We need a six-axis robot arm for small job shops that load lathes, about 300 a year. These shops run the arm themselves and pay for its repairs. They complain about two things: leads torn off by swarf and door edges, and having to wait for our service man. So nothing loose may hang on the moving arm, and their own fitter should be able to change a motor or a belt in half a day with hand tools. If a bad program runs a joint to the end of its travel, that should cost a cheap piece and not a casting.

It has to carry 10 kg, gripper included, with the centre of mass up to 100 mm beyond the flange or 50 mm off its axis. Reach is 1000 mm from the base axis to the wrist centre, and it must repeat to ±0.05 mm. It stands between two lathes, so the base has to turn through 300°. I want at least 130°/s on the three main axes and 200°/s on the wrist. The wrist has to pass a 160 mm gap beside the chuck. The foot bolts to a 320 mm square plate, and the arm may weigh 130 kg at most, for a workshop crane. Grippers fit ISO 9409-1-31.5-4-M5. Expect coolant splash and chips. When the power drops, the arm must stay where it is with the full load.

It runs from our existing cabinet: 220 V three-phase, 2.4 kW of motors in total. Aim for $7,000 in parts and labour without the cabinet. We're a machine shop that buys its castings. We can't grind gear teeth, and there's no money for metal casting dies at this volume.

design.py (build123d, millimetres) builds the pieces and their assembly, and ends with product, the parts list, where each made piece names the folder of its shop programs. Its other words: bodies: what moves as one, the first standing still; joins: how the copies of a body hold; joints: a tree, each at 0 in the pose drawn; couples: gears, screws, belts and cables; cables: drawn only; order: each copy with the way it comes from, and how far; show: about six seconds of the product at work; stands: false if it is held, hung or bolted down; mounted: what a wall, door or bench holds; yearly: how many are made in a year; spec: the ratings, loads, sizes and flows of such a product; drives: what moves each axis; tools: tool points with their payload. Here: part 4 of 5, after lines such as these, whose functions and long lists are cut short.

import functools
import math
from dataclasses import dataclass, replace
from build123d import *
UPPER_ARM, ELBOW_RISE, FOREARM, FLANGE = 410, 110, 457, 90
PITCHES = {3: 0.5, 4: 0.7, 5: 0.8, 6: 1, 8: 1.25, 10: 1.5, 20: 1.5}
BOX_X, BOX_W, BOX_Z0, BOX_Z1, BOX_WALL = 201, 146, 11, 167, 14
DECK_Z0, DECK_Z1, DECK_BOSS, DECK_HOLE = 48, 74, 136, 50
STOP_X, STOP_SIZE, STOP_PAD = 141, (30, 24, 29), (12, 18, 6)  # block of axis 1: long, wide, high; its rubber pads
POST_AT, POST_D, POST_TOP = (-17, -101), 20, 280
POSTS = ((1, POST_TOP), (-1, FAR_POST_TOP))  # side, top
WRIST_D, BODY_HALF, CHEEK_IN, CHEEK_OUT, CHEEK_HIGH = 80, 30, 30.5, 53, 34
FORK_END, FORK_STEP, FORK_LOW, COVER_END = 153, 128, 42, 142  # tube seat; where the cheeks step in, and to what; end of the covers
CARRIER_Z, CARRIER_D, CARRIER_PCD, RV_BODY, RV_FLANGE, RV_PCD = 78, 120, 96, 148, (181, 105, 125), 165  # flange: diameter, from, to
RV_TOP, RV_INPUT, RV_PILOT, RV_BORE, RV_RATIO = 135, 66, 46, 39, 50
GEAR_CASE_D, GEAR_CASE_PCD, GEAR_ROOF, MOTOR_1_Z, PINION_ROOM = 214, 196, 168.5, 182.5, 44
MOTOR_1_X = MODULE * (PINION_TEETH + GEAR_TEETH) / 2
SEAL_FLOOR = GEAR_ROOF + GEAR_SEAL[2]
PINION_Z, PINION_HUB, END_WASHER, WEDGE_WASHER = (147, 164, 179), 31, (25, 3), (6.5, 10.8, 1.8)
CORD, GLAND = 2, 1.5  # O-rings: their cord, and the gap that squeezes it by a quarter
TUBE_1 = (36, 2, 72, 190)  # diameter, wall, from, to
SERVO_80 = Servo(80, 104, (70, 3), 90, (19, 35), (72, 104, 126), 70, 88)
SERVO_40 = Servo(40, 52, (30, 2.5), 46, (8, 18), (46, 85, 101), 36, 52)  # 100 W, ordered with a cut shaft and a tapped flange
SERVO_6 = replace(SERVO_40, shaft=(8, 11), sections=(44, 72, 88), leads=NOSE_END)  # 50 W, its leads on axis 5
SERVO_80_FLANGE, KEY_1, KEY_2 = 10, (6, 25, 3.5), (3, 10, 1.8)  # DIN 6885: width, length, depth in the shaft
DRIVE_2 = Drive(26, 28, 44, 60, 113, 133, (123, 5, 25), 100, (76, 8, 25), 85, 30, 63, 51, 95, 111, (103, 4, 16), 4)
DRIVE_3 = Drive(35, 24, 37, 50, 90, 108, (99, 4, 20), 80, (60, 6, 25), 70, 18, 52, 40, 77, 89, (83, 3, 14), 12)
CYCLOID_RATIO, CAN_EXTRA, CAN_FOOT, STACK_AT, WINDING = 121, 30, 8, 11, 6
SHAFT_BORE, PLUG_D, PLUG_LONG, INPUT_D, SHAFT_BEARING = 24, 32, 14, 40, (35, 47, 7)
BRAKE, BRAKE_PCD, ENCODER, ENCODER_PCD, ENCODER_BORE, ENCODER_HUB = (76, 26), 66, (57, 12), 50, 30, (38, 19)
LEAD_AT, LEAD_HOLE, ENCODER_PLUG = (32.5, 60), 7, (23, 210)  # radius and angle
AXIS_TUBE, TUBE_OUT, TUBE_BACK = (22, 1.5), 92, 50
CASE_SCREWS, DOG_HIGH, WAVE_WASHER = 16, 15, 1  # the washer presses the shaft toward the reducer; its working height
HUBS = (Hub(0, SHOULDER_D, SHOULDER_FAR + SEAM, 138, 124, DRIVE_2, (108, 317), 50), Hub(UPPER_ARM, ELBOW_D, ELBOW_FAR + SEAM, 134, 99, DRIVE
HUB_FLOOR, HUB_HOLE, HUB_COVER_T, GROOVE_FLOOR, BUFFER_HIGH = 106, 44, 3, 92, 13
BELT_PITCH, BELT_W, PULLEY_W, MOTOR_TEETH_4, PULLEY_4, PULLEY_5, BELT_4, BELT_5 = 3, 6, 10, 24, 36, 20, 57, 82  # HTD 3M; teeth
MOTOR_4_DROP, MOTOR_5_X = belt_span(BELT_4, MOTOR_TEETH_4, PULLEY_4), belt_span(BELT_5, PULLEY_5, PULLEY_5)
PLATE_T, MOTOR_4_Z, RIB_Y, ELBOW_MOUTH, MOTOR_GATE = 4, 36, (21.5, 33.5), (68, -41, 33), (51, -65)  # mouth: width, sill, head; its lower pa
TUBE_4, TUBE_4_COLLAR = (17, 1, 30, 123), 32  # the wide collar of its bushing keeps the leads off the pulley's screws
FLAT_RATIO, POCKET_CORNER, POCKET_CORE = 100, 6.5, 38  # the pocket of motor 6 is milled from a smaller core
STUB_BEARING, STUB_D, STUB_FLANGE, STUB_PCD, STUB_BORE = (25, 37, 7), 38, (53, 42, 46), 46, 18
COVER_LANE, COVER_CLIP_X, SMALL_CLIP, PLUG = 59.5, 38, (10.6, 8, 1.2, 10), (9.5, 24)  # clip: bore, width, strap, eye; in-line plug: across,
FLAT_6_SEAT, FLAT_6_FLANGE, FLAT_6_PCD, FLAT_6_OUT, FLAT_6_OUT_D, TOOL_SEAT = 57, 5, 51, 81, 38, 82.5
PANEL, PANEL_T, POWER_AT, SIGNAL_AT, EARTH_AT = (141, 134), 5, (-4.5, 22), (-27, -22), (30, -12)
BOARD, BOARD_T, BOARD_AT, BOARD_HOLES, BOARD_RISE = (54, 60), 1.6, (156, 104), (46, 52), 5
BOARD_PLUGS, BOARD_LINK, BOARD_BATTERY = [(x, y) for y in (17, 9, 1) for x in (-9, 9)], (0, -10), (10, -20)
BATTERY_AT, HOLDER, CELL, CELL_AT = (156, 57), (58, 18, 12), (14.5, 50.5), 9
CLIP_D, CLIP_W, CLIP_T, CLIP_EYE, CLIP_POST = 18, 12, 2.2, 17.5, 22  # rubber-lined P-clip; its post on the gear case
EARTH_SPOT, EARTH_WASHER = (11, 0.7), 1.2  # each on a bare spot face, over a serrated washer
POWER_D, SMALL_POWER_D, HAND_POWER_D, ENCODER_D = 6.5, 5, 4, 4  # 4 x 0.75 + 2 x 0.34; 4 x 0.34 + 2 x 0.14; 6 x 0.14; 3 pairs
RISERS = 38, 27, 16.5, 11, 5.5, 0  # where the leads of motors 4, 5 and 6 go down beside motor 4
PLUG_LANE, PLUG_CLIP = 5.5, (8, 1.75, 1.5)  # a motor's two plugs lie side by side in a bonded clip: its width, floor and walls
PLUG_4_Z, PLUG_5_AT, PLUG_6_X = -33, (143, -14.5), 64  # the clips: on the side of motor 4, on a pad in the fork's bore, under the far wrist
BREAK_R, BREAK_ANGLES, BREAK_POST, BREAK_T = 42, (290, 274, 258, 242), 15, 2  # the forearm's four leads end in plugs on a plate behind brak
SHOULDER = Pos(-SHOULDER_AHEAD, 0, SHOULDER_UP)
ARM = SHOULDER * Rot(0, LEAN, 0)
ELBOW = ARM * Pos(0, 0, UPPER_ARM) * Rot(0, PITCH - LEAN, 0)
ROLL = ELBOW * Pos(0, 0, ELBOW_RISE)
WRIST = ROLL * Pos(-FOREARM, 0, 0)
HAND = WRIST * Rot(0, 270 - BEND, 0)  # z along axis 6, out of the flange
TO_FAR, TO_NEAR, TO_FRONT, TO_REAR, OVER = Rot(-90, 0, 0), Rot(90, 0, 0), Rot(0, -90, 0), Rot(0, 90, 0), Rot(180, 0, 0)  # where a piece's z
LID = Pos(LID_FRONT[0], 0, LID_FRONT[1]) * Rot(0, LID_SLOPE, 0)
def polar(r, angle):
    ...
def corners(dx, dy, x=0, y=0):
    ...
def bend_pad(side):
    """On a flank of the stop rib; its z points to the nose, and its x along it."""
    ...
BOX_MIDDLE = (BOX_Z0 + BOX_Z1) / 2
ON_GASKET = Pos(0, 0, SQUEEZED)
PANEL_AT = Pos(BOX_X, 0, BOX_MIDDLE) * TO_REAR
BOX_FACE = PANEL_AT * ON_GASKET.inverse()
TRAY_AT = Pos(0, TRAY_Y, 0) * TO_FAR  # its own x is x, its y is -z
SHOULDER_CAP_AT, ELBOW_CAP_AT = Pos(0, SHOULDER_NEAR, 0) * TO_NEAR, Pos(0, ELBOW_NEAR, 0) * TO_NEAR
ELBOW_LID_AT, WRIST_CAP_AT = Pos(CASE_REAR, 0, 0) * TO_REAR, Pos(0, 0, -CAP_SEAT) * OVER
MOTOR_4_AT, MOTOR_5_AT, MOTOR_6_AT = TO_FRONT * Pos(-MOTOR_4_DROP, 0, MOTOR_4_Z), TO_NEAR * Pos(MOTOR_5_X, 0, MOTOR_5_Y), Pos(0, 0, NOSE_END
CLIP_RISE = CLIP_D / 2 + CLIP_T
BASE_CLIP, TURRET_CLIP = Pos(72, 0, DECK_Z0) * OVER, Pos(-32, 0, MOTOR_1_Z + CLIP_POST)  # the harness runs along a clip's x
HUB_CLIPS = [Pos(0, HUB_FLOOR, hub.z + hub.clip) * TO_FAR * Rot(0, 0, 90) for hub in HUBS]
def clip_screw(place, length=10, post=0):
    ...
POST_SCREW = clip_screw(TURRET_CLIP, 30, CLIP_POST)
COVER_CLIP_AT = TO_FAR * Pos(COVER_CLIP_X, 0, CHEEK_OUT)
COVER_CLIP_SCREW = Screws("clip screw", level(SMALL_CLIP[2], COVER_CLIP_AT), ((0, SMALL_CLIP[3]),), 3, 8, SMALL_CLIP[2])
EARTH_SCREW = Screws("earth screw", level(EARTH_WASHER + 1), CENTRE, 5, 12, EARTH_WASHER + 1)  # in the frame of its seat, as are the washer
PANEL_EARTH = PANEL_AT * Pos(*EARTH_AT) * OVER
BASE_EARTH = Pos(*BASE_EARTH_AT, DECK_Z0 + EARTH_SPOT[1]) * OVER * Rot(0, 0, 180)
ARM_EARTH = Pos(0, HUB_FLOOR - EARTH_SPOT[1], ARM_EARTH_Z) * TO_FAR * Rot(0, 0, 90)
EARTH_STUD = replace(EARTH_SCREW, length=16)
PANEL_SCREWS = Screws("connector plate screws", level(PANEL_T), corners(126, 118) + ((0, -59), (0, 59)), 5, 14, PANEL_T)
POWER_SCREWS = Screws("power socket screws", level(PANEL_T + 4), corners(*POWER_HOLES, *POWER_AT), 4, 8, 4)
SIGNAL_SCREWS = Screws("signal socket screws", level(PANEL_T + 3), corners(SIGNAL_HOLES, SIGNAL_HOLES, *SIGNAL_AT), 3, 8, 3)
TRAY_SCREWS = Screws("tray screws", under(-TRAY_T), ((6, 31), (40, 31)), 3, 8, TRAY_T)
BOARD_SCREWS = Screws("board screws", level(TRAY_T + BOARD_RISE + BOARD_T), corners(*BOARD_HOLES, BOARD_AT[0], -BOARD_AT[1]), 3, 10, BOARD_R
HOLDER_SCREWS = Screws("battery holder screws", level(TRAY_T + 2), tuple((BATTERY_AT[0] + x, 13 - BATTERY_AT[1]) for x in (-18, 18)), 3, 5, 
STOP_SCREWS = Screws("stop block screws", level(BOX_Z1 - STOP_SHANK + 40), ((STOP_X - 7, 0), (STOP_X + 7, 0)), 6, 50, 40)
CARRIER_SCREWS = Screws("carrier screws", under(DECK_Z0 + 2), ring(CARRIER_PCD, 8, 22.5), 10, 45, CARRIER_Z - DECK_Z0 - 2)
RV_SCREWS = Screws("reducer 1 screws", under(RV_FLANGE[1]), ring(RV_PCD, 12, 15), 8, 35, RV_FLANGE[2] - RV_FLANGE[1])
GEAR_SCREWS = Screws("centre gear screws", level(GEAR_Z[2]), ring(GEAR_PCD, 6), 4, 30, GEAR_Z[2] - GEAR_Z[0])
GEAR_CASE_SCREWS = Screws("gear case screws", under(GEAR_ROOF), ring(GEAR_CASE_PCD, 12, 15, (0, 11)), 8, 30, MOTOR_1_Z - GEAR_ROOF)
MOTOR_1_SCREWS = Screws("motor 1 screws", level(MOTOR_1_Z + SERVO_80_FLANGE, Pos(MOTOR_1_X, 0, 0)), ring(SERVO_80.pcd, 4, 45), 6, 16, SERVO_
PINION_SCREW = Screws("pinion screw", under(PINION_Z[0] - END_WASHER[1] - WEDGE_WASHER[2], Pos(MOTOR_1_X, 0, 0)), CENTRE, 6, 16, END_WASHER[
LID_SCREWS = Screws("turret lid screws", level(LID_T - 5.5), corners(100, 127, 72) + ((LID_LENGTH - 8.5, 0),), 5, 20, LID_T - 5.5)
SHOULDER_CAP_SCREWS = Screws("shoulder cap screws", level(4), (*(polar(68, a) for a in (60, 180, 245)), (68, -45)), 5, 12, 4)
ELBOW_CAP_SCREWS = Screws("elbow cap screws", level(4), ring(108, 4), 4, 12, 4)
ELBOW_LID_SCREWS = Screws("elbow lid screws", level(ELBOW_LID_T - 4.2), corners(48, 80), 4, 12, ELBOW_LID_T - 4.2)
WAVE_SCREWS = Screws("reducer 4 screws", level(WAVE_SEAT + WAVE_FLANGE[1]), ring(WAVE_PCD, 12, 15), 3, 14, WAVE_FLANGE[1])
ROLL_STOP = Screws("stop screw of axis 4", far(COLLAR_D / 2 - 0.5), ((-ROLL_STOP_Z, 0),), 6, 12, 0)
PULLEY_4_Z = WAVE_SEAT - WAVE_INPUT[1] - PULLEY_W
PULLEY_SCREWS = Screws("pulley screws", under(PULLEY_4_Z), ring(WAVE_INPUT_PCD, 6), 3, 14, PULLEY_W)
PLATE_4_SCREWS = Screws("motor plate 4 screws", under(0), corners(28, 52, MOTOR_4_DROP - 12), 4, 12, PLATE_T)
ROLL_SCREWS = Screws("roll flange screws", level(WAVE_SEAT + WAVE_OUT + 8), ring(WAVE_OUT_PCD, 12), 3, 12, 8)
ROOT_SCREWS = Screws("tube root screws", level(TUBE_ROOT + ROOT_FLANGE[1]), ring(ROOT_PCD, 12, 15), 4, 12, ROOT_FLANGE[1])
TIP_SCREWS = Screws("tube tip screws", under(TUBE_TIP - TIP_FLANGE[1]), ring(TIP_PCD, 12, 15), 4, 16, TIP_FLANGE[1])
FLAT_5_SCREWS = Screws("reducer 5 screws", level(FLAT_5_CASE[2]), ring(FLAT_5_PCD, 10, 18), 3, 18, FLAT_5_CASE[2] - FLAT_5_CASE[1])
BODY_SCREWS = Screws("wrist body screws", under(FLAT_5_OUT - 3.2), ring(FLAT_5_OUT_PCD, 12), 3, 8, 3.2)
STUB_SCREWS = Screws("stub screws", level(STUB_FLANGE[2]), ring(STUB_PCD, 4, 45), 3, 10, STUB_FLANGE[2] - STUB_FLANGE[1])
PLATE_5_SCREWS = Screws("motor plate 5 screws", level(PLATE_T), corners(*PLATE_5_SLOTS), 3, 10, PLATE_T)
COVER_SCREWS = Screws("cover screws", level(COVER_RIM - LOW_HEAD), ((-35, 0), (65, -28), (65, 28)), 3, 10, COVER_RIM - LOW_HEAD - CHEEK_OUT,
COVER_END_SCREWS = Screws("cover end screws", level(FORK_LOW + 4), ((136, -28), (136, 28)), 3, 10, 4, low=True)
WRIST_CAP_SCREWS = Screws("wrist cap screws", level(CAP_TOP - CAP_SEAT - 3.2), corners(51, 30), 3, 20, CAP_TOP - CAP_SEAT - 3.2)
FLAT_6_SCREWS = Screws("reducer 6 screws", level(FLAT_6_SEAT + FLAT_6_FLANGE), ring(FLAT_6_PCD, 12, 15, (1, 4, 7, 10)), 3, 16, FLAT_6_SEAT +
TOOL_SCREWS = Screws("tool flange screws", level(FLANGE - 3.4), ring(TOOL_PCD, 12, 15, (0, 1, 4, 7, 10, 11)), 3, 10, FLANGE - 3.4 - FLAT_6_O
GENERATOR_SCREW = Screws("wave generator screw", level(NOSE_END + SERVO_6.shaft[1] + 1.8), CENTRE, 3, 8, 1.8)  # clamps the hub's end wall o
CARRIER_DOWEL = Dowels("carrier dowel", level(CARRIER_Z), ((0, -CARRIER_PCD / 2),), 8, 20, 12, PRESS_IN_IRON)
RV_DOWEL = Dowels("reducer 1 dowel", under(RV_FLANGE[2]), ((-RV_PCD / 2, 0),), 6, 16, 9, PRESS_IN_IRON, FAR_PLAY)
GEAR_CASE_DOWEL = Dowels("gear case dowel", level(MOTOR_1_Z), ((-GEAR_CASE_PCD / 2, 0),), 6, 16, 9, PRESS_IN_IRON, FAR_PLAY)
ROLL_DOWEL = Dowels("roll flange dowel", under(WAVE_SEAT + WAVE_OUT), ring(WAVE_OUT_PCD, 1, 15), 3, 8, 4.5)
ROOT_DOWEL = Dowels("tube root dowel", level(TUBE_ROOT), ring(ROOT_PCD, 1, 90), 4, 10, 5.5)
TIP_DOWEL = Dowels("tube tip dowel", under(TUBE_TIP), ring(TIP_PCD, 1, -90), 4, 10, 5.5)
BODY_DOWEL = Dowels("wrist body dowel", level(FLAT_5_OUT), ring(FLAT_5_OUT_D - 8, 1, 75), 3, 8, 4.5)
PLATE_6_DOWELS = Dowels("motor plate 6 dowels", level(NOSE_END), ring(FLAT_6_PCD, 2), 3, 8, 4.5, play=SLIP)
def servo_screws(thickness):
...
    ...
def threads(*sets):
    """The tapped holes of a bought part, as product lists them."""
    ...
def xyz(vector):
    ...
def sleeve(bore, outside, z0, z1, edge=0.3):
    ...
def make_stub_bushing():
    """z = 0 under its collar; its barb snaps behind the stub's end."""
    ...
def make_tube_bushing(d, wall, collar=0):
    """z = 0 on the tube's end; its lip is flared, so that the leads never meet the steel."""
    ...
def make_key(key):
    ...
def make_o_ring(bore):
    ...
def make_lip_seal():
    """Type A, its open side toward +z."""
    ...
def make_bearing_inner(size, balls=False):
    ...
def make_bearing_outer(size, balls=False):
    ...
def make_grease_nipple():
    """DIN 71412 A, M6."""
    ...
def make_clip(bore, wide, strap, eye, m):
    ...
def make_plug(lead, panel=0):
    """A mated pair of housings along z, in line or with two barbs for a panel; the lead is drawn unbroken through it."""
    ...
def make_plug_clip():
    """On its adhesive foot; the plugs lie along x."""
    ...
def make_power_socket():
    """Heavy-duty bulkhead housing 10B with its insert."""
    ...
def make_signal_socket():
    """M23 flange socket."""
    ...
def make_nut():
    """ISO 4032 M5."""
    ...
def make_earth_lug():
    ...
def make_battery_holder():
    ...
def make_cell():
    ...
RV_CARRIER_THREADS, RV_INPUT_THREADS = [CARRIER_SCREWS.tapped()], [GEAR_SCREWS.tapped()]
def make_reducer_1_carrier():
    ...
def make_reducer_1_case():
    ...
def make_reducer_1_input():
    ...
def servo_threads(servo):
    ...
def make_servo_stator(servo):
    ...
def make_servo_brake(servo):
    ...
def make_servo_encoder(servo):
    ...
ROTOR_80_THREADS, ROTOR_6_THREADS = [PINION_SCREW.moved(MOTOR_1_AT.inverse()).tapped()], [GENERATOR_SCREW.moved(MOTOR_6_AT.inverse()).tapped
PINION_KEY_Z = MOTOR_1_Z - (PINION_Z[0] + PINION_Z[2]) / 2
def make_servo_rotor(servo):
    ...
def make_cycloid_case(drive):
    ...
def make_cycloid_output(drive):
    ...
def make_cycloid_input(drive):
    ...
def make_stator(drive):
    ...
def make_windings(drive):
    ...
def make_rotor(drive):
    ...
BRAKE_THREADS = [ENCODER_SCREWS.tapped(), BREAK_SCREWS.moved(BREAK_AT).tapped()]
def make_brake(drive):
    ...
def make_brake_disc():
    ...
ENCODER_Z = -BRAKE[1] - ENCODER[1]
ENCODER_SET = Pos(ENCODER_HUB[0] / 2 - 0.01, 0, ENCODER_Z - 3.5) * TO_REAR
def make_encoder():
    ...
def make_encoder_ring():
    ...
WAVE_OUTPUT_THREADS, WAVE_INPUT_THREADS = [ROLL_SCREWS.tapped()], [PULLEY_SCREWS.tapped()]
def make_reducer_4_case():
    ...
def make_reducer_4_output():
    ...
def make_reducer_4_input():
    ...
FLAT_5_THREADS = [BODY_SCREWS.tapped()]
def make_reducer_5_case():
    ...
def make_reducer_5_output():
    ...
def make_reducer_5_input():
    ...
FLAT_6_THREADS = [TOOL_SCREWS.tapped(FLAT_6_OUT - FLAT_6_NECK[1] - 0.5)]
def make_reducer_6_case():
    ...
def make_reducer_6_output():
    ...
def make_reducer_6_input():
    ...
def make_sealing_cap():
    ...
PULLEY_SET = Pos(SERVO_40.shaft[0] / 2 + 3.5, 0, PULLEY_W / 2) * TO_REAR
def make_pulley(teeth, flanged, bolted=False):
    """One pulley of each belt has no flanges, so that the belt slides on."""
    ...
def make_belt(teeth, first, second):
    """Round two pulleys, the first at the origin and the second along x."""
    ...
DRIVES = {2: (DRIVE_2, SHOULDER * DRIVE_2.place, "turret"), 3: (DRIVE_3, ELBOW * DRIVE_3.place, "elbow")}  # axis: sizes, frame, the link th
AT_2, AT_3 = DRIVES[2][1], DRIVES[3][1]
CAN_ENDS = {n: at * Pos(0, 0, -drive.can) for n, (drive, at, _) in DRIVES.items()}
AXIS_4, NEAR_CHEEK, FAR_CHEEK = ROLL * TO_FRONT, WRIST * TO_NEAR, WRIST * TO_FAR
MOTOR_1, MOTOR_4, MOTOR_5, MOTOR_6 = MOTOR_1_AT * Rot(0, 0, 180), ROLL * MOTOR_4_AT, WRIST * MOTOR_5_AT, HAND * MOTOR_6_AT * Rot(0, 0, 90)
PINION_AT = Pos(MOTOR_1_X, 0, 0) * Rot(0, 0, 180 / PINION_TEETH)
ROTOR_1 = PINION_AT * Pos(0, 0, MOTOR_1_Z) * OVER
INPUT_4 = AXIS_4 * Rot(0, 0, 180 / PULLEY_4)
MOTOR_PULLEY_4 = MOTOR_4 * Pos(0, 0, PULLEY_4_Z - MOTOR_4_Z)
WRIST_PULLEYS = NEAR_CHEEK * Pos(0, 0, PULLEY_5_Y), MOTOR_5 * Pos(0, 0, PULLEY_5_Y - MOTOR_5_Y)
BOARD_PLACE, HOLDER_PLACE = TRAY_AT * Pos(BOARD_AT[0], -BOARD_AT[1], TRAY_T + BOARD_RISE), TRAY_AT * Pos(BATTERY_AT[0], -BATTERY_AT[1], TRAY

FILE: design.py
EARTHS = PANEL_EARTH, BASE_EARTH, ARM * ARM_EARTH
LUGS = [place * Pos(0, 0, EARTH_WASHER) for place in EARTHS]
STOP_PADS = [Pos(STOP_X - 7, 0, BOX_Z1 + STOP_SIZE[2] - STOP_PAD[1] / 2) * way * Pos(0, 0, STOP_SIZE[1] / 2) for way in (TO_NEAR, TO_FAR)]
STOP_PADS += [WRIST * bend_pad(side) for side in (1, -1)]  # two more for axis 5
CLIPS = [BASE_CLIP, TURRET_CLIP, *(ARM * clip for clip in HUB_CLIPS)]
STOP_DOGS = {n: at * dog_place(drive) for n, (drive, at, _) in DRIVES.items()}
BUFFERS = [[ARM * Pos(x, GROOVE_FLOOR, z) * TO_NEAR for x, z in stop_groove(hub)[::2]] for hub in HUBS]
OUTPUTS = {n: ARM * Pos(0, 0, hub.z) * hub.drive.place for n, hub in enumerate(HUBS, 2)}
HUB_COVERS = [ARM * hub_cover_place(hub) for hub in HUBS]
INLETS, OUTLETS = ([ARM * hub_floor(hub).location * Pos(*grease_ports(hub.drive)[k]) for hub in HUBS] for k in (0, 1))
NIPPLES, PORT_PLUGS = [Pos(*GREASE_INLET, MOTOR_1_Z), *INLETS], [OUTLET_AT, *OUTLETS, ROLL * HOIST_AT, *(Pos(POST_AT[0], side * POST_AT[1], top) for side, top in POSTS)]
PLUG_PLATE = CAN_ENDS[3] * BREAK_AT
TUBE_ENDS = [frame * Pos(0, 0, end(z for _, z in section)) * way for frame, section in ((Location(), TUBE_1_SECTION), (AT_2, axis_tube_section(DRIVE_2)), (AT_3, axis_tube_section(DRIVE_3)), (AXIS_4, TUBE_4_SECTION))
             for end, way in ((min, OVER), (max, Location()))]
PLUG_CLIPS = [ROLL * Pos(RISERS[1] + PLUG_LANE, -SERVO_40.frame / 2, PLUG_4_Z) * TO_NEAR * Rot(0, 0, 270), WRIST * Pos(*PLUG_5_AT) * TO_FAR, WRIST * Pos(PLUG_6_X, CHEEK_OUT) * TO_FAR]  # of motors 4, 5 and 6
PLUG_RISE = PLUG_CLIP[1] + PLUG[0] / 2
POWER_PLUGS, ENCODER_PLUGS = ([clip * Pos(PLUG[1] / 4, side * lane, PLUG_RISE) * TO_REAR for clip, lane in zip(PLUG_CLIPS, (PLUG_LANE, -PLUG_LANE, -PLUG_LANE))] for side in (1, -1))
SET_SCREWS = [*(end * ENCODER_SET for end in CAN_ENDS.values()), *(pulley * PULLEY_SET for pulley in (MOTOR_PULLEY_4, *WRIST_PULLEYS))]
SHAFT_KEYS = [at * key_place(PLUG_D, z, KEY_2) for drive, at, _ in DRIVES.values() for z in shaft_keys(drive)]
PINION_KEY = ROTOR_1 * key_place(SERVO_80.shaft[0], PINION_KEY_Z, KEY_1)
HERE = Location()

# Cap screws are of class 12.9, sunk and low ones of 10.9; all are set with medium threadlocker, but for the three earth screws, which stay bare.
FASTENINGS = {  # screws, their frame, the body that they move with
    "connector plate": (PANEL_SCREWS, PANEL_AT, "base"), "power socket": (POWER_SCREWS, PANEL_AT, "base"), "signal socket": (SIGNAL_SCREWS, PANEL_AT, "base"),
    "earth": (EARTH_STUD, PANEL_EARTH, "base"), "tray": (TRAY_SCREWS, PANEL_AT, "base"), "board": (BOARD_SCREWS, TRAY_AT, "base"), "battery holder": (HOLDER_SCREWS, TRAY_AT, "base"),
    "stop block": (STOP_SCREWS, HERE, "base"), "carrier": (CARRIER_SCREWS, HERE, "base"), "clip 1": (clip_screw(BASE_CLIP), HERE, "base"), "base earth": (EARTH_SCREW, BASE_EARTH, "base"),
    "reducer 1": (RV_SCREWS, HERE, "turret"), "centre gear": (GEAR_SCREWS, HERE, "gear 1"), "gear case": (GEAR_CASE_SCREWS, HERE, "turret"),
    "motor 1": (MOTOR_1_SCREWS, HERE, "turret"), "pinion": (PINION_SCREW, HERE, "rotor 1"), "clip 2": (POST_SCREW, HERE, "turret"),
    "turret lid": (LID_SCREWS, LID * ON_GASKET, "turret"), "shoulder cap": (SHOULDER_CAP_SCREWS, SHOULDER * SHOULDER_CAP_AT * ON_GASKET, "turret"),
    **{f"{name} {n}": entry for n, (drive, at, link) in DRIVES.items() for name, entry in (
        ("reducer", (case_screws(drive, range(drive.stop - 1, drive.stop + 2)), at, link)), ("stop dog", (dog_screws(drive), STOP_DOGS[n], link)), ("housing", (foot_screws(drive), at, link)),
        ("brake", (brake_screws(drive), CAN_ENDS[n], link)), ("encoder", (ENCODER_SCREWS, CAN_ENDS[n], link)),
        ("output", (output_screws(drive), OUTPUTS[n], "upper arm")), ("hub cover", (hub_cover_screws(HUBS[n - 2]), HUB_COVERS[n - 2] * ON_GASKET, "upper arm")))},
    "clip 3": (clip_screw(HUB_CLIPS[0]), ARM, "upper arm"), "clip 4": (clip_screw(HUB_CLIPS[1]), ARM, "upper arm"), "arm earth": (EARTH_SCREW, EARTHS[2], "upper arm"),
    "elbow cap": (ELBOW_CAP_SCREWS, ELBOW * ELBOW_CAP_AT * ON_GASKET, "elbow"), "elbow lid": (ELBOW_LID_SCREWS, ROLL * ELBOW_LID_AT * ON_GASKET, "elbow"),
    "plug plate": (BREAK_SCREWS, PLUG_PLATE, "elbow"), "roll stop": (ROLL_STOP, ROLL, "elbow"),
    "reducer 4": (WAVE_SCREWS, AXIS_4, "elbow"), "pulley": (PULLEY_SCREWS, INPUT_4, "input 4"), "plate 4": (PLATE_4_SCREWS, MOTOR_4, "elbow"), "motor 4": (servo_screws(PLATE_T), MOTOR_4, "elbow"),
    "roll flange": (ROLL_SCREWS, AXIS_4, "forearm"), "tube root": (ROOT_SCREWS, AXIS_4, "forearm"), "tube tip": (TIP_SCREWS, AXIS_4, "forearm"),
    "reducer 5": (FLAT_5_SCREWS, NEAR_CHEEK, "forearm"), "stub": (STUB_SCREWS, FAR_CHEEK, "forearm"), "plate 5": (PLATE_5_SCREWS, MOTOR_5, "forearm"), "motor 5": (servo_screws(PLATE_T), MOTOR_5, "forearm"),
    "near cover": (COVER_SCREWS, NEAR_CHEEK, "forearm"), "near cover end": (COVER_END_SCREWS, NEAR_CHEEK, "forearm"),
    "cover clip": (COVER_CLIP_SCREW, WRIST, "forearm"), "far cover": (COVER_SCREWS, FAR_CHEEK, "forearm"), "far cover end": (COVER_END_SCREWS, FAR_CHEEK, "forearm"),
    "wrist body": (BODY_SCREWS, HAND * TO_NEAR, "wrist"), "motor 6": (servo_screws(PLATE_6_T), MOTOR_6, "wrist"), "reducer 6": (FLAT_6_SCREWS, HAND, "wrist"),
    "wrist cap": (WRIST_CAP_SCREWS, HAND * WRIST_CAP_AT * ON_GASKET, "wrist"), "wave generator": (GENERATOR_SCREW, HAND, "rotor 6"), "tool flange": (TOOL_SCREWS, HAND, "flange")}
PAINTED = "tube root", "tube tip", "reducer 6"  # sprayed with the arm

SCREW_PLACES, SCREW_SIZES, SCREWS_OF = {}, {}, {}
for joint, (screws, frame, _) in FASTENINGS.items():
    name = f"{'Painted screw' if joint in PAINTED else 'Sunk screw' if screws.sunk else 'Low screw' if screws.low else 'Screw'} M{screws.m}x{screws.length}"
    places, SCREW_SIZES[name] = SCREW_PLACES.setdefault(name, []), (screws.m, screws.length, screws.sunk, screws.low)
    SCREWS_OF[joint] = [f"{name}-{len(places) + k + 1}" for k in range(len(screws.points))]
    places += screws.places(frame)


PINNINGS = {  # dowels, their frame, the body that they move with, the piece that they are pressed into
    "carrier": (CARRIER_DOWEL, HERE, "base", "Base"), "reducer 1": (RV_DOWEL, HERE, "turret", "Gear case"), "gear case": (GEAR_CASE_DOWEL, HERE, "turret", "Gear case"),
    **{f"output {n}": (output_dowel(drive), OUTPUTS[n], "upper arm", "Upper arm") for n, (drive, _, _) in DRIVES.items()},
    "stop dog 2": (dog_dowels(DRIVE_2), AT_2, "turret", "Turret"), "stop dog 3": (dog_dowels(DRIVE_3), AT_3, "elbow", "Elbow housing"),
    "roll flange": (ROLL_DOWEL, AXIS_4, "forearm", "Roll flange"), "tube root": (ROOT_DOWEL, AXIS_4, "forearm", "Roll flange"), "tube tip": (TIP_DOWEL, AXIS_4, "forearm", "Wrist fork"),
    "wrist body": (BODY_DOWEL, HAND * TO_NEAR, "wrist", "Wrist body"), "plate 6": (PLATE_6_DOWELS, HAND, "wrist", "Wrist body")}

DOWEL_PLACES, DOWEL_SIZES, DOWELS_OF = {}, {}, {}
for joint, (dowels, frame, _, _) in PINNINGS.items():
    name = f"Dowel {dowels.d}x{dowels.length}"
    places, DOWEL_SIZES[name] = DOWEL_PLACES.setdefault(name, []), (dowels.d, dowels.length)
    DOWELS_OF[joint] = [f"{name}-{len(places) + k + 1}" for k in range(len(dowels.points))]
    places += dowels.places(frame)


def all_screws(name):
    return [place * make_screw(*SCREW_SIZES[name]) for place in SCREW_PLACES[name]]


def all_dowels(name):
    return [place * make_dowel(*DOWEL_SIZES[name]) for place in DOWEL_PLACES[name]]


if __name__ == "__main__":
    clip, key, set_screw, stop_pad, wrist_cover = make_clip(CLIP_D, CLIP_W, CLIP_T, CLIP_EYE, 5), make_key(KEY_2), make_set_screw(3, 4), make_stop_pad(), make_wrist_cover()
    brake_disc, encoder, encoder_ring, cover_gasket = make_brake_disc(), make_encoder(), make_encoder_ring(), make_wrist_cover_gasket()
    stator_40, brake_40, encoder_40, rotor_40 = (make(SERVO_40) for make in (make_servo_stator, make_servo_brake, make_servo_encoder, make_servo_rotor))
    bearing_inner, bearing_outer, wave_washer = make_bearing_inner(SHAFT_BEARING, True), make_bearing_outer(SHAFT_BEARING, True), sleeve(42, 46.6, -WAVE_WASHER, 0, 0)
    nipple, spacer, lug = make_grease_nipple(), sleeve(3.2, 6, 0, BOARD_RISE, 0), make_earth_lug()
    plug_clip, power_plug, encoder_plug = make_plug_clip(), make_plug(SMALL_POWER_D), make_plug(ENCODER_D)
    power_panel_plug, encoder_panel_plug, plate_spacer = make_plug(SMALL_POWER_D, BREAK_T), make_plug(ENCODER_D, BREAK_T), sleeve(4.3, 8, 0, BREAK_POST, 0.2)
    bushing_1, axis_bushing, bushing_4 = make_tube_bushing(*TUBE_1[:2]), make_tube_bushing(*AXIS_TUBE), make_tube_bushing(*TUBE_4[:2], TUBE_4_COLLAR)
    port_plug, earth_washer, shoulder_buffer, elbow_buffer = make_set_screw(8, 8), sleeve(5.3, 10, 0, EARTH_WASHER, 0), make_shoulder_buffer(), make_elbow_buffer()
    assembly = Compound(children=[
        make_base(),  # Base-1
        BOX_FACE * make_connector_plate_gasket(),  # Connector plate gasket-1
        PANEL_AT * make_connector_plate(),  # Connector plate-1
        PANEL_AT * Pos(*POWER_AT, PANEL_T) * make_power_socket(),  # Power socket-1
        PANEL_AT * Pos(*SIGNAL_AT, PANEL_T) * make_signal_socket(),  # Signal socket-1
        *[place * earth_washer for place in EARTHS],  # Earth washer
        *[place * lug for place in LUGS],  # Earth lug
        PANEL_AT * Pos(*EARTH_AT, PANEL_T) * make_nut(),  # Earth nut-1
        TRAY_AT * make_board_tray(),  # Board tray-1
        *[BOARD_PLACE * Pos(x, y, -BOARD_RISE) * spacer for x, y in corners(*BOARD_HOLES)],  # Board spacer
        BOARD_PLACE * make_encoder_board(),  # Encoder board-1
        HOLDER_PLACE * make_battery_holder(),  # Battery holder-1
        HOLDER_PLACE * Pos(-CELL[1] / 2, 0, CELL_AT) * TO_REAR * make_cell(),  # Backup cell-1
        Pos(STOP_X, 0, BOX_Z1) * make_stop_block(),  # Stop block-1
        *[place * stop_pad for place in STOP_PADS],  # Stop pad
        *[place * clip for place in CLIPS],  # Cable clip
        clip_screw(TURRET_CLIP).places()[0] * Pos(0, 0, -CLIP_T - CLIP_POST) * sleeve(5.3, 10, 0, CLIP_POST),  # Clip post-1
        make_reducer_1_carrier(),  # Reducer 1 carrier-1
        make_reducer_1_case(),  # Reducer 1 case-1
        make_reducer_1_input(),  # Reducer 1 input-1

        Pos(0, 0, RV_FLANGE[2] + 5) * make_o_ring(RV_BODY - 2 * GLAND),  # O-ring 1-1
        Pos(MOTOR_1_X, 0, MOTOR_1_Z - SERVO_80.pilot[1] - GLAND / 2) * make_o_ring(SERVO_80.pilot[0] - 2 * CORD),  # Motor O-ring-1
        make_cable_tube_1(),  # Cable tube 1-1
        *[place * bushing_1 for place in TUBE_ENDS[:2]],  # Large bushing
        *[place * axis_bushing for place in TUBE_ENDS[2:6]],  # Tube bushing
        *[place * bushing_4 for place in TUBE_ENDS[6:]],  # Collar bushing
        make_centre_gear(),  # Centre gear-1
        make_gear_case(),  # Gear case-1
        Pos(0, 0, SEAL_FLOOR) * OVER * make_lip_seal(),  # Lip seal-1
        *[place * nipple for place in NIPPLES],  # Grease nipple
        *[place * port_plug for place in PORT_PLUGS],  # Port plug
        MOTOR_1 * make_servo_stator(SERVO_80),  # Motor 1 stator-1
        MOTOR_1 * make_servo_brake(SERVO_80),  # Motor 1 brake-1
        MOTOR_1 * make_servo_encoder(SERVO_80),  # Motor 1 encoder-1
        ROTOR_1 * make_servo_rotor(SERVO_80),  # Motor 1 rotor-1
        PINION_KEY * make_key(KEY_1),  # Pinion key-1
        PINION_AT * make_pinion(),  # Pinion-1
        Pos(MOTOR_1_X, 0, PINION_Z[0] - END_WASHER[1]) * make_end_washer(),  # End washer-1
        PINION_SCREW.places()[0] * sleeve(*WEDGE_WASHER[:2], -WEDGE_WASHER[2], 0, 0),  # Pinion lock washer-1
        make_turret(),  # Turret-1
        LID * make_turret_lid_gasket(),  # Turret lid gasket-1
        LID * ON_GASKET * make_turret_lid(),  # Turret lid-1
        SHOULDER * SHOULDER_CAP_AT * make_shoulder_cap_gasket(),  # Shoulder cap gasket-1
        SHOULDER * SHOULDER_CAP_AT * ON_GASKET * make_shoulder_cap(),  # Shoulder cap-1
        AT_2 * make_cycloid_case(DRIVE_2),  # Reducer 2 case-1
        OUTPUTS[2] * make_cycloid_output(DRIVE_2),  # Reducer 2 output-1
        AT_2 * make_cycloid_input(DRIVE_2),  # Reducer 2 input-1
        AT_2 * Pos(0, 0, DRIVE_2.seat - 6) * make_o_ring(DRIVE_2.body_d - 2 * GLAND),  # O-ring 2-1
        AT_2 * make_cable_tube_2(),  # Cable tube 2-1
        AT_2 * make_shoulder_motor_housing(),  # Shoulder motor housing-1
        AT_2 * make_stator(DRIVE_2),  # Motor 2 stator-1
        AT_2 * make_windings(DRIVE_2),  # Motor 2 windings-1
        AT_2 * make_rotor(DRIVE_2),  # Motor 2 rotor-1
        AT_2 * make_shoulder_rotor_shaft(),  # Shoulder rotor shaft-1
        STOP_DOGS[2] * make_shoulder_stop_dog(),  # Shoulder stop dog-1
        *[place * key for place in SHAFT_KEYS],  # Shaft key
        *[end * Pos(0, 0, 3) * bearing_inner for end in CAN_ENDS.values()],  # Shaft bearing inner ring
        *[end * Pos(0, 0, 3) * bearing_outer for end in CAN_ENDS.values()],  # Shaft bearing outer ring
        *[end * Pos(0, 0, 3) * wave_washer for end in CAN_ENDS.values()],  # Wave washer
        CAN_ENDS[2] * make_brake(DRIVE_2),  # Brake-1
        CAN_ENDS[2] * brake_disc,  # Brake disc-1
        CAN_ENDS[3] * make_brake(DRIVE_3),  # Elbow brake-1
        CAN_ENDS[3] * brake_disc,  # Elbow brake disc-1
        *[end * encoder for end in CAN_ENDS.values()],  # Encoder
        *[end * encoder_ring for end in CAN_ENDS.values()],  # Encoder ring
        ARM * make_upper_arm(),  # Upper arm-1
        *[place * shoulder_buffer for place in BUFFERS[0]],  # Shoulder buffer
        *[place * elbow_buffer for place in BUFFERS[1]],  # Elbow buffer
        HUB_COVERS[0] * make_shoulder_hub_gasket(),  # Shoulder hub gasket-1
        HUB_COVERS[0] * ON_GASKET * make_shoulder_hub_cover(),  # Shoulder hub cover-1
        HUB_COVERS[1] * make_elbow_hub_gasket(),  # Elbow hub gasket-1
        HUB_COVERS[1] * ON_GASKET * make_elbow_hub_cover(),  # Elbow hub cover-1
        AT_3 * make_cycloid_case(DRIVE_3),  # Reducer 3 case-1
        OUTPUTS[3] * make_cycloid_output(DRIVE_3),  # Reducer 3 output-1
        AT_3 * make_cycloid_input(DRIVE_3),  # Reducer 3 input-1
        AT_3 * Pos(0, 0, DRIVE_3.seat - 6) * make_o_ring(DRIVE_3.body_d - 2 * GLAND),  # O-ring 3-1
        AT_3 * make_cable_tube_3(),  # Cable tube 3-1
        AT_3 * make_elbow_motor_housing(),  # Elbow motor housing-1
        AT_3 * make_stator(DRIVE_3),  # Motor 3 stator-1
        AT_3 * make_windings(DRIVE_3),  # Motor 3 windings-1
        AT_3 * make_rotor(DRIVE_3),  # Motor 3 rotor-1
        AT_3 * make_elbow_rotor_shaft(),  # Elbow rotor shaft-1
        STOP_DOGS[3] * make_elbow_stop_dog(),  # Elbow stop dog-1
        ROLL * make_elbow_housing(),  # Elbow housing-1
        ELBOW * ELBOW_CAP_AT * make_elbow_cap_gasket(),  # Elbow cap gasket-1
        ELBOW * ELBOW_CAP_AT * ON_GASKET * make_elbow_cap(),  # Elbow cap-1
        ROLL * ELBOW_LID_AT * make_elbow_lid_gasket(),  # Elbow lid gasket-1
        ROLL * ELBOW_LID_AT * ON_GASKET * make_elbow_lid(),  # Elbow lid-1
        ROLL * WINDOW_AT * make_window_plug(),  # Window plug-1
        PLUG_PLATE * make_plug_plate(),  # Plug plate-1
        *[PLUG_PLATE * Pos(x, y, -BREAK_POST) * plate_spacer for x, y in BREAK_SCREWS.points],  # Plug plate spacer
        *[PLUG_PLATE * place * power_panel_plug for place in BREAK_PLUGS[::2]],  # Power panel plug
        *[PLUG_PLATE * place * encoder_panel_plug for place in BREAK_PLUGS[1::2]],  # Encoder panel plug
        *[place * stator_40 for place in (MOTOR_4, MOTOR_5)],  # Wrist motor stator
        *[place * brake_40 for place in (MOTOR_4, MOTOR_5)],  # Wrist motor brake
        *[place * encoder_40 for place in (MOTOR_4, MOTOR_5)],  # Wrist motor encoder
        *[place * rotor_40 for place in (MOTOR_4, MOTOR_5)],  # Wrist motor rotor
        MOTOR_6 * make_servo_stator(SERVO_6),  # Motor 6 stator-1
        MOTOR_6 * make_servo_brake(SERVO_6),  # Motor 6 brake-1
        MOTOR_6 * make_servo_encoder(SERVO_6),  # Motor 6 encoder-1
        MOTOR_6 * make_servo_rotor(SERVO_6),  # Motor 6 rotor-1
        MOTOR_4 * make_motor_plate_4(),  # Motor plate 4-1
        MOTOR_PULLEY_4 * make_pulley(MOTOR_TEETH_4, False),  # Motor pulley 4-1
        INPUT_4 * Pos(0, 0, PULLEY_4_Z) * make_pulley(PULLEY_4, True, bolted=True),  # Reducer pulley 4-1
        MOTOR_PULLEY_4 * make_belt(BELT_4, MOTOR_TEETH_4, PULLEY_4),  # Belt 4-1
        AXIS_4 * make_reducer_4_case(),  # Reducer 4 case-1
        AXIS_4 * make_reducer_4_output(),  # Reducer 4 output-1
        INPUT_4 * make_reducer_4_input(),  # Reducer 4 input-1
        AXIS_4 * make_roll_flange(),  # Roll flange-1
        AXIS_4 * make_cable_tube_4(),  # Cable tube 4-1
        AXIS_4 * make_forearm_tube(),  # Forearm tube-1
        WRIST * make_wrist_fork(),  # Wrist fork-1
        *[cheek * Pos(0, 0, FORK_LOW) * cover_gasket for cheek in (NEAR_CHEEK, FAR_CHEEK)],  # Wrist cover gasket
        *[cheek * wrist_cover for cheek in (NEAR_CHEEK, FAR_CHEEK)],  # Wrist cover
        MOTOR_5 * make_motor_plate_5(),  # Motor plate 5-1
        WRIST_PULLEYS[0] * make_pulley(PULLEY_5, False),  # Reducer pulley 5-1
        WRIST_PULLEYS[1] * make_pulley(PULLEY_5, True),  # Motor pulley 5-1
        WRIST_PULLEYS[0] * make_belt(BELT_5, PULLEY_5, PULLEY_5),  # Belt 5-1
        NEAR_CHEEK * make_reducer_5_case(),  # Reducer 5 case-1
        HAND * TO_NEAR * make_reducer_5_output(),  # Reducer 5 output-1
        NEAR_CHEEK * make_reducer_5_input(),  # Reducer 5 input-1
        FAR_CHEEK * make_wrist_stub(),  # Wrist stub-1
        FAR_CHEEK * Pos(0, 0, STUB_FLANGE[2]) * make_stub_bushing(),  # Cable bushing-1
        WRIST * COVER_CLIP_AT * make_clip(*SMALL_CLIP, 3),  # Wrist clip-1
        *[place * plug_clip for place in PLUG_CLIPS],  # Plug clip
        *[place * power_plug for place in POWER_PLUGS],  # Power plug
        *[place * encoder_plug for place in ENCODER_PLUGS],  # Encoder plug
        FAR_CHEEK * Pos(0, 0, BODY_HALF - STUB_BEARING[2]) * make_bearing_inner(STUB_BEARING),  # Stub bearing inner ring-1
        FAR_CHEEK * Pos(0, 0, BODY_HALF - STUB_BEARING[2]) * make_bearing_outer(STUB_BEARING),  # Stub bearing outer ring-1
        HAND * make_wrist_body(),  # Wrist body-1
        HAND * WRIST_CAP_AT * make_wrist_cap_gasket(),  # Wrist cap gasket-1
        HAND * WRIST_CAP_AT * ON_GASKET * make_wrist_cap(),  # Wrist cap-1
        HAND * MOTOR_6_AT * make_motor_plate_6(),  # Motor plate 6-1
        HAND * make_reducer_6_case(),  # Reducer 6 case-1
        HAND * make_reducer_6_output(),  # Reducer 6 output-1
        HAND * Rot(0, 0, 90) * make_reducer_6_input(),  # Reducer 6 input-1
        HAND * Pos(0, 0, FLAT_6_OUT) * make_sealing_cap(),  # Sealing cap-1
        HAND * make_nose_ring(),  # Nose ring-1
        HAND * make_tool_flange(),  # Tool flange-1
        *[place * set_screw for place in SET_SCREWS],  # Set screw
        *[dowel for dowel in all_dowels("Dowel 3x8")],  # Dowel 3x8
        *[dowel for dowel in all_dowels("Dowel 4x10")],  # Dowel 4x10
        *[dowel for dowel in all_dowels("Dowel 4x30")],  # Dowel 4x30
        *[dowel for dowel in all_dowels("Dowel 5x40")],  # Dowel 5x40
        *[dowel for dowel in all_dowels("Dowel 6x16")],  # Dowel 6x16
        *[dowel for dowel in all_dowels("Dowel 8x20")],  # Dowel 8x20
        *[screw for screw in all_screws("Screw M3x5")],  # Screw M3x5
        *[screw for screw in all_screws("Screw M3x8")],  # Screw M3x8
        *[screw for screw in all_screws("Screw M3x10")],  # Screw M3x10
        *[screw for screw in all_screws("Screw M3x12")],  # Screw M3x12
        *[screw for screw in all_screws("Screw M3x14")],  # Screw M3x14
        *[screw for screw in all_screws("Screw M3x16")],  # Screw M3x16
        *[screw for screw in all_screws("Screw M3x18")],  # Screw M3x18
        *[screw for screw in all_screws("Screw M3x20")],  # Screw M3x20
        *[screw for screw in all_screws("Screw M4x8")],  # Screw M4x8
        *[screw for screw in all_screws("Screw M4x12")],  # Screw M4x12
        *[screw for screw in all_screws("Screw M4x16")],  # Screw M4x16
        *[screw for screw in all_screws("Screw M4x20")],  # Screw M4x20
        *[screw for screw in all_screws("Screw M4x25")],  # Screw M4x25
        *[screw for screw in all_screws("Screw M4x30")],  # Screw M4x30
        *[screw for screw in all_screws("Screw M4x35")],  # Screw M4x35
        *[screw for screw in all_screws("Screw M5x10")],  # Screw M5x10
        *[screw for screw in all_screws("Screw M5x12")],  # Screw M5x12
        *[screw for screw in all_screws("Screw M5x14")],  # Screw M5x14
        *[screw for screw in all_screws("Screw M5x16")],  # Screw M5x16
        *[screw for screw in all_screws("Screw M5x20")],  # Screw M5x20
        *[screw for screw in all_screws("Screw M5x25")],  # Screw M5x25
        *[screw for screw in all_screws("Screw M5x30")],  # Screw M5x30
        *[screw for screw in all_screws("Screw M5x40")],  # Screw M5x40
        *[screw for screw in all_screws("Screw M6x12")],  # Screw M6x12
        *[screw for screw in all_screws("Screw M6x16")],  # Screw M6x16
        *[screw for screw in all_screws("Screw M6x25")],  # Screw M6x25
        *[screw for screw in all_screws("Screw M6x50")],  # Screw M6x50
        *[screw for screw in all_screws("Screw M8x25")],  # Screw M8x25
        *[screw for screw in all_screws("Screw M8x30")],  # Screw M8x30
        *[screw for screw in all_screws("Screw M8x35")],  # Screw M8x35
        *[screw for screw in all_screws("Screw M10x45")],  # Screw M10x45
        *[screw for screw in all_screws("Painted screw M3x16")],  # Painted screw M3x16
        *[screw for screw in all_screws("Painted screw M4x12")],  # Painted screw M4x12
        *[screw for screw in all_screws("Painted screw M4x16")],  # Painted screw M4x16
        *[screw for screw in all_screws("Sunk screw M3x10")],  # Sunk screw M3x10
        *[screw for screw in all_screws("Low screw M3x10")],  # Low screw M3x10
    ])


# ======== Harness

TRUNK_R, TRUNK_BEND, WRIST_LANE = 6.3, 23, 3.8  # ring in which the leads of axes 3 to 6 lie; its bends; the ring of the last four
TRUNK_Z, TRUNK_START, RISER_R, RISER_Y = DECK_Z0 - CLIP_RISE, 125, 44, -24.5
TAIL_LANE, CAP_LANE, ARM_LANE = (37, -74), -108, HUB_FLOOR + CLIP_RISE
LOOP, LOOP_Z = ((-72, 0), (-52, 62), (22, 68), (22, 0)), 25  # a free loop under the deck: axis 1 turns in 470 mm of lead, 350 degrees a metre
COILS = {  # the leads of motor 6 lie in a clock spring under the far wrist cover, 190 mm each: axis 5 winds it up and lets it out, so they bend and are not wrung
    "power": ((-7, 61, -4), (35, 69, -4), (9, 51, 23), (-39, 61, -8), (2, 50, -13), (12, 50, -5)), "encoder": ((-1, 46, -6), (30, 62, 10), (0, 65, 19), (-27, 52, 8), (-14, 53, -23), (10, 64, -16))}
LEAD_COLOURS = {"power": "black rubber", "encoder": "#2b2f2b rubber", "earth": "#7fb52a plastic"}
LEADS = {  # angle in the trunk at the elbow, diameter
    "power 3": (225, SMALL_POWER_D), "encoder 3": (270, ENCODER_D), "power 4": (315, SMALL_POWER_D), "encoder 4": (0, ENCODER_D),
    "power 5": (45, SMALL_POWER_D), "encoder 5": (90, ENCODER_D), "power 6": (135, HAND_POWER_D), "encoder 6": (180, ENCODER_D)}


def on(body, frame, *points):
    return [(body, (frame * Pos(*point)).position) for point in points]


def run(radius, corners):
    """Straight lengths between corners, bent to a radius, as (body, point, direction)."""
    ways = [(b - a).normalized() for (_, a), (_, b) in zip(corners, corners[1:])]
    through = [(*corners[0], ways[0])]
    for (body, point), a, b in zip(corners[1:], ways, ways[1:]):
        half = math.radians(a.get_angle(b)) / 2
        lead, rise = radius * math.tan(half), radius / math.cos(half) - radius
        through += [(body, point - a * lead, a), (body, point + (b - a).normalized() * rise, (a + b).normalized()), (body, point + b * lead, b)] if half > 0.005 else [(body, point, a)]
    return through + [(*corners[-1], ways[-1])]


def lane(trunk, offset):
    """One lead beside the trunk's middle line."""
    through, before = [], trunk[0][2]
    for body, point, way in trunk:
        if before.get_angle(way) > 0.01:
            offset = offset.rotate(Axis((0, 0, 0), before.cross(way)), before.get_angle(way))
        through.append((body, point + offset, way))
        before = way
    return through


def cable(d, finish, *runs):
    through = [stop for part in runs for stop in part]
    kept = [a for a, b in zip(through, through[1:]) if (b[1] - a[1]).length > 1] + through[-1:]
    return {"d": d, "finish": finish, "through": [[body, xyz(point), xyz(way)] for body, point, way in kept]}


def harness():
    """Each lead from its motor or encoder back to the connector box."""
    mouth_3 = DRIVE_3.rear - DRIVE_3.can - TUBE_BACK + 1
    to_base = [*on("turret", SHOULDER, (0, CAP_LANE, 0), (TAIL_LANE[0], CAP_LANE, TAIL_LANE[1]), (TAIL_LANE[0], -25, TAIL_LANE[1])),
               *on("turret", TURRET_CLIP, (-30, 0, CLIP_RISE), (-TURRET_CLIP.position.X, 0, CLIP_RISE)),
               *on("base", HERE, (0, 0, LOOP_Z), *((x, y, LOOP_Z) for x, y in LOOP[:-1]), (*LOOP[-1], TRUNK_Z), (TRUNK_START, 0, TRUNK_Z))]
    trunk = run(TRUNK_BEND, on("elbow", ELBOW, (0, mouth_3, 0)) + on("upper arm", ARM, *((x, ARM_LANE, z) for x, z in ((0, UPPER_ARM), (0, 340), (-4, 270), (33, 127), (0, 70), (0, 0)))) + to_base)

    def at_drive(n, lead, y):
        """From the stator's winding or the encoder's socket, straight back to y."""
        drive, _, link = DRIVES[n]
        x, down = polar(*LEAD_AT) if lead == "power" else polar(ENCODER_PLUG[0] + 1, ENCODER_PLUG[1])
        start = -STACK_AT - drive.stack - WINDING if lead == "power" else ENCODER_Z - drive.can - 6
        return on(link, SHOULDER if n == 2 else ELBOW, (x, drive.rear + start, -down), (x, y, -down))

    def to_box(name, x, y, z):
        """From the duct to the power socket, or to the lead's plug on the board."""
        kind, n = name.split()[0], int(name[-1]) - 1
        if kind == "power":
            pin_y, pin_z = POWER_AT[1] + 7 * (n % 3 - 1), BOX_MIDDLE - POWER_AT[0] + 14 * (n // 3)
            down = BOX_X - 38 - 7 * (n // 3)
            return on("base", HERE, (x, y, z), (down, y, z), (down, pin_y, pin_z), (BOX_X - 16, pin_y, pin_z))
        plug = (BOARD_PLACE * Pos(*BOARD_PLUGS[n], BOARD_T)).position
        out = plug.Y + 20 + 5 * (n // 2)
        return on("base", HERE, (x, y, z), (plug.X, y, z), (plug.X, out, plug.Z), plug)

    gland, mouth_4, tube_end = SERVO_40.frame / 2 + 0.5, TUBE_4[2] - 14, TUBE_4[3] + 20
    plug_4, plug_5, clear = -SERVO_40.frame / 2 - PLUG_RISE, PLUG_5_AT[1] + PLUG_RISE, FORK_END + PLUG[1]
    cables = []
    for k, (name, (angle, d)) in enumerate(LEADS.items()):
        (kind, n), (x, z), side = name.split(), polar(TRUNK_R, angle), 2.6 if "power" in name else -2.6
        own = lane(trunk, (ELBOW * Pos(x, 0, z)).position - ELBOW.position)
        if n == "3":
            turn = mouth_3 - 3.2 * d - 3
            head = run(3.1 * d, at_drive(3, kind, turn) + on("elbow", ELBOW, (x, turn, z), (x, mouth_3, z)))
        else:
            riser, wide = RISERS[k - 2], math.copysign(PLUG_LANE, side)
            high, turn = math.sqrt(RISER_R ** 2 - riser ** 2), mouth_3 - 20 - (TRUNK_R - z) / 2
            across, up = polar(WRIST_LANE, 90 * k + 45)
            out, down = (riser, -high) if n == "4" else polar(BREAK_R, BREAK_ANGLES[k - 4])  # past the brake, or through the plug plate
            if n == "4":
                first = on("elbow", MOTOR_4, (gland, side, -SERVO_40.leads), (gland + 17, side, -SERVO_40.leads)) + on("elbow", ROLL, (riser, plug_4, gland + 17 - MOTOR_4_DROP), (riser, plug_4, PLUG_4_Z - PLUG[1]))
            else:
                if n == "5":
                    first = on("forearm", WRIST, (MOTOR_5_X + gland, 2, side), (MOTOR_5_X + gland + 5.5, 2, side), (PLUG_5_AT[0] - 10, plug_5, wide), (clear, plug_5, wide))
                else:
                    drop = MOTOR_5_X + gland + 4.5
                    first = on("wrist", WRIST, (0, gland, side)) + on("forearm", WRIST, *COILS[kind], (20.5 + side / 2, COVER_LANE, side), (COVER_CLIP_X + 6, COVER_LANE, side), (PLUG_6_X - 8, COVER_LANE, wide),
                                                                       (drop, COVER_LANE, wide), (drop, 9, wide), (clear, 9, wide))
                first += on("forearm", AXIS_4, (up, across, tube_end)) + on("elbow", AXIS_4, (up, across, mouth_4)) + on("elbow", ROLL, (riser, RISER_Y - 2, up))
            head = run(3.05 * d, first + on("elbow", ELBOW, (out, RISER_Y, -down), (out, turn, -down), (x, turn, z), (x, mouth_3, z)))
        cables.append(cable(d, LEAD_COLOURS[kind], head, own, run(3.3 * d, to_box(name, *own[-1][1]))))

    encoder_1 = SERVO_80.encoder_d / 2 + 8, 0, 10 - SERVO_80.sections[2]
    heads = {  # the leads of axes 1 and 2 are tied on beside the trunk: their way to the top of tube 1, their place in it, their place in the duct
        "power 1": (on("turret", MOTOR_1, (SERVO_80.frame / 2 + 5, 8, 6 - SERVO_80.leads), (SERVO_80.frame / 2 + 5, 8, -62)), (0, 12.4), 15),
        "encoder 1": (on("turret", MOTOR_1, encoder_1, (encoder_1[0] + 14, 0, encoder_1[2])), (7, 11), 22),
        "power 2": (at_drive(2, "power", -85) + on("turret", SHOULDER, (48, -85, -60), (48, -28, -60)) + on("turret", HERE, (-52, -22, 222)), (0, -12.4), -15),
        "encoder 2": (at_drive(2, "encoder", -94) + on("turret", SHOULDER, (30, -94, 22), (50, -94, -76), (50, -40, -76)) + on("turret", HERE, (-48, -32, 230)), (7, -11), -22)}
    for name, (first, (x, y), duct) in heads.items():
        (d, low), top = (POWER_D, 12) if "power" in name else (ENCODER_D, 6), 222 if name.endswith("2") else 214
        loop = (LOOP[0][0], y), *((u, math.copysign(v, y)) for u, v in LOOP[1:3]), (LOOP[3][0], duct), (55, duct)  # under the trunk's loop, or on the other side
        way = first + on("turret", HERE, (x, y, top)) + on("base", HERE, (x, y, low), *((u, v, low) for u, v in loop), (85, duct, 30)) + to_box(name, TRUNK_START, duct, 30)[1:]
        cables.append(cable(d, LEAD_COLOURS[name.split()[0]], run(3.1 * d, way)))

    link, battery = ((BOARD_PLACE * Pos(*place, BOARD_T)).position for place in (BOARD_LINK, BOARD_BATTERY))
    cables.append(cable(5, "grey plastic", run(15.5, on("base", HERE, link, (link.X, SIGNAL_AT[1], link.Z), (BOX_X - 8, SIGNAL_AT[1], link.Z)))))  # eight pairs in a screen
    for side, colour in ((1, "red plastic"), (-1, "black plastic")):
        end, pin = (HOLDER_PLACE * Pos(side * (HOLDER[0] / 2 - 2), 0, HOLDER[2])).position, battery + (side, 0, 0)
        cables.append(cable(1.4, colour, run(5, on("base", HERE, end, (end.X, -26, end.Z), (end.X, -26, pin.Z + 8), (pin.X, -26, pin.Z), pin))))
    (stud, deck, hub), earth = ((place * Pos(-20, 0, 2)).position for place in LUGS), LEAD_COLOURS["earth"]
    pin = Vector(BOX_X - 16, POWER_AT[1] - 13, BOX_MIDDLE + 28)
    cables.append(cable(3, earth, run(9.5, on("base", HERE, stud, stud + (0, 0, 14), (pin.X - 13, stud.Y, stud.Z + 14), pin - (13, 0, 0), pin))))
    pin = Vector(pin.X, pin.Y, BOX_MIDDLE - 22)
    cables.append(cable(3, earth, run(9.5, on("base", HERE, deck, deck + (5, 0, 0), (96, deck.Y, 35), (BOX_X - 26, deck.Y, 35), (BOX_X - 26, pin.Y - 12, 42), (BOX_X - 26, pin.Y, pin.Z), pin))))
    mouth_2, pin = on("upper arm", ARM, (0, TUBE_OUT, 0)), pin + (0, 0, 7)  # the upper arm's earth lead lies in the middle of the trunk
    cables.append(cable(3, earth, run(9.5, on("upper arm", HERE, hub) + on("upper arm", ARM, (0, hub.Y, 0)) + mouth_2), run(TRUNK_BEND, mouth_2 + to_base),
                        run(9.5, on("base", HERE, (TRUNK_START, 0, TRUNK_Z), (BOX_X - 32, 0, TRUNK_Z), (BOX_X - 32, pin.Y, pin.Z), pin))))
    return cables


# ======== Product

ORANGE = "#f28a1e paint"
IRON, DUCTILE, A356, AL_BAR, AL_SHEET = "cast iron", "ductile iron", "aluminium A356", "aluminium 6061-T6", "aluminium 5052-H32"
MILD, C45, GEAR_STEEL, STAINLESS = "mild steel S235", "steel C45", "case-hardening steel 16MnCr5", "stainless steel 304"
GASKETED = "Connector plate", "Turret lid", "Shoulder cap", "Elbow cap", "Shoulder hub", "Elbow hub", "Elbow lid", "Wrist cap", "Wrist cover"
MADE = {
    "Base": (IRON, ORANGE), "Connector plate": (MILD, ORANGE), "Board tray": (MILD, "zinc steel"), "Encoder board": ("FR4", "green plastic"),
    "Stop block": (C45, ORANGE), "Stop pad": ("rubber NBR", "black rubber"), "Gear case": (IRON, "cast iron"), "Centre gear": (GEAR_STEEL, "steel"), "Pinion": (GEAR_STEEL, "steel"),
    "End washer": (C45, "blackened steel"), **{f"Cable tube {n}": (STAINLESS, "stainless steel") for n in range(1, 5)},
    "Turret": (DUCTILE, ORANGE), "Turret lid": (A356, ORANGE), "Shoulder cap": (A356, ORANGE), "Upper arm": (DUCTILE, ORANGE), "Elbow housing": (DUCTILE, ORANGE),
    **{f"{axis} {piece}": make for axis in ("Shoulder", "Elbow") for piece, make in (("motor housing", (AL_BAR, "aluminium")), ("rotor shaft", (C45, "steel")), ("hub cover", (AL_SHEET, ORANGE)),
                                                                                     ("stop dog", (C45, "blackened steel")))},
    **dict.fromkeys(("Elbow cap", "Elbow lid", "Forearm tube", "Wrist fork", "Wrist cover", "Wrist body", "Wrist cap"), (A356, ORANGE)),
    **dict.fromkeys(("Shoulder buffer", "Elbow buffer", *(f"{cover} gasket" for cover in GASKETED)), ("rubber NBR", "black rubber")), "Plug plate": (MILD, "zinc steel"),
    "Roll flange": (C45, ORANGE), "Motor plate 4": (C45, "blackened steel"), "Motor plate 5": (C45, "blackened steel"), "Motor plate 6": (AL_BAR, ORANGE),
    "Wrist stub": (C45, "steel"), "Nose ring": (C45, "blackened steel"), "Tool flange": (C45, "nickel")}


def unit(name, bought, material="steel", finish="steel", **parts):
    """The parts of one bought unit: each with its grams and its tapped holes."""
    return {f"{name} {part}".strip("_ ").replace("_", " "): {"bought": bought, "material": material, "finish": finish, "grams": grams, **({"threads": threads(*holes)} if holes else {})}
            for part, (grams, *holes) in parts.items()}


def cycloid(n, size, rated, grams):
    drive = DRIVES[n][0]
    return unit(f"Reducer {n}", f"hollow cycloidal reducer {size}, {CYCLOID_RATIO} to 1, {rated} N m, with its main bearings and seals",
                case=(grams[0], foot_screws(drive).tapped()), output=(grams[1], output_screws(drive).tapped()), input=(grams[2],))


def brake_unit(n):
    (name, torque), holes = BRAKES[n], len(brake_screws(DRIVES[n][0]).points)
    return unit(name, f"spring-applied brake {torque} N m, 24 V 11 W, bore 32, 76 x 26, with {holes} holes for M4 on a circle of {BRAKE_PCD}", finish="blackened steel", _=(560, *BRAKE_THREADS), disc=(105,))


def bought(name, material="steel", finish="zinc steel", **more):
    return {"bought": name, "material": material, "finish": finish, **more}


def stud(d, long):
    return [{"male": True, "d": d, "pitch": PITCHES[d], "from": [0, 0, 0], "to": [0, 0, -long]}]


FLAT_14 = f"strain wave reducer, flat unit 14 with output bearing, {FLAT_RATIO} to 1, 5.4 N m at 2000 rpm, 7.7 largest average, 19 peak"
FRAMELESS_2, FRAMELESS_3 = (f"frameless motor {size}, with potted windings and thermistor" for size in ("85 x 30, bore 51, 220 V 1000 W, 3.2 N m", "70 x 18, bore 40, 220 V 400 W, 1.25 N m"))
BRAKES = {2: ("Brake", 4), 3: ("Elbow brake", 1.5)}  # name, N m: one frame and coil; the elbow's has lighter springs, so that an emergency stop spares the bearing of axis 4

BOUGHT = {
    **unit("Reducer 1", f"hollow cycloidal reducer 27, {RV_RATIO} to 1, 265 N m, with its main bearings and seals", carrier=(3400, *RV_CARRIER_THREADS), case=(4100,), input=(450, *RV_INPUT_THREADS)),
    **cycloid(2, 133, 245, (2100, 1950, 270)), **cycloid(3, 108, 110, (1150, 950, 200)),
    **unit("Reducer 4", "strain wave reducer, size 17 with hollow input shaft and bolted flanges, 80 to 1, 22 N m", case=(680,), output=(200, *WAVE_OUTPUT_THREADS), input=(120, *WAVE_INPUT_THREADS)),
    **unit("Reducer 5", f"strain wave reducer, flat unit 17 with input shaft, {FLAT_RATIO} to 1, 16 N m at 2000 rpm, 27 largest average, 37 peak", case=(190,), output=(170, *FLAT_5_THREADS), input=(45,)),
    **unit("Reducer 6", FLAT_14, finish=ORANGE, case=(165,)), **unit("Reducer 6", FLAT_14, output=(85, *FLAT_6_THREADS), input=(40,)),
    **unit("Motor 1", "AC servo motor 80 frame, 220 V 750 W, 2.4 N m, 3000 rpm, with shaft seal, 24 V brake and 17 bit absolute encoder", finish="black paint",
           stator=(1950,), brake=(750,), encoder=(150,), rotor=(750, *ROTOR_80_THREADS)),
    **unit("Wrist motor", "AC servo motor 40 frame, 220 V 100 W, 0.32 N m, 3000 rpm (6000 at most), with 24 V brake and 17 bit absolute encoder", finish="black paint",
           stator=(330, *servo_threads(SERVO_40)), brake=(230,), encoder=(30,), rotor=(110,)),
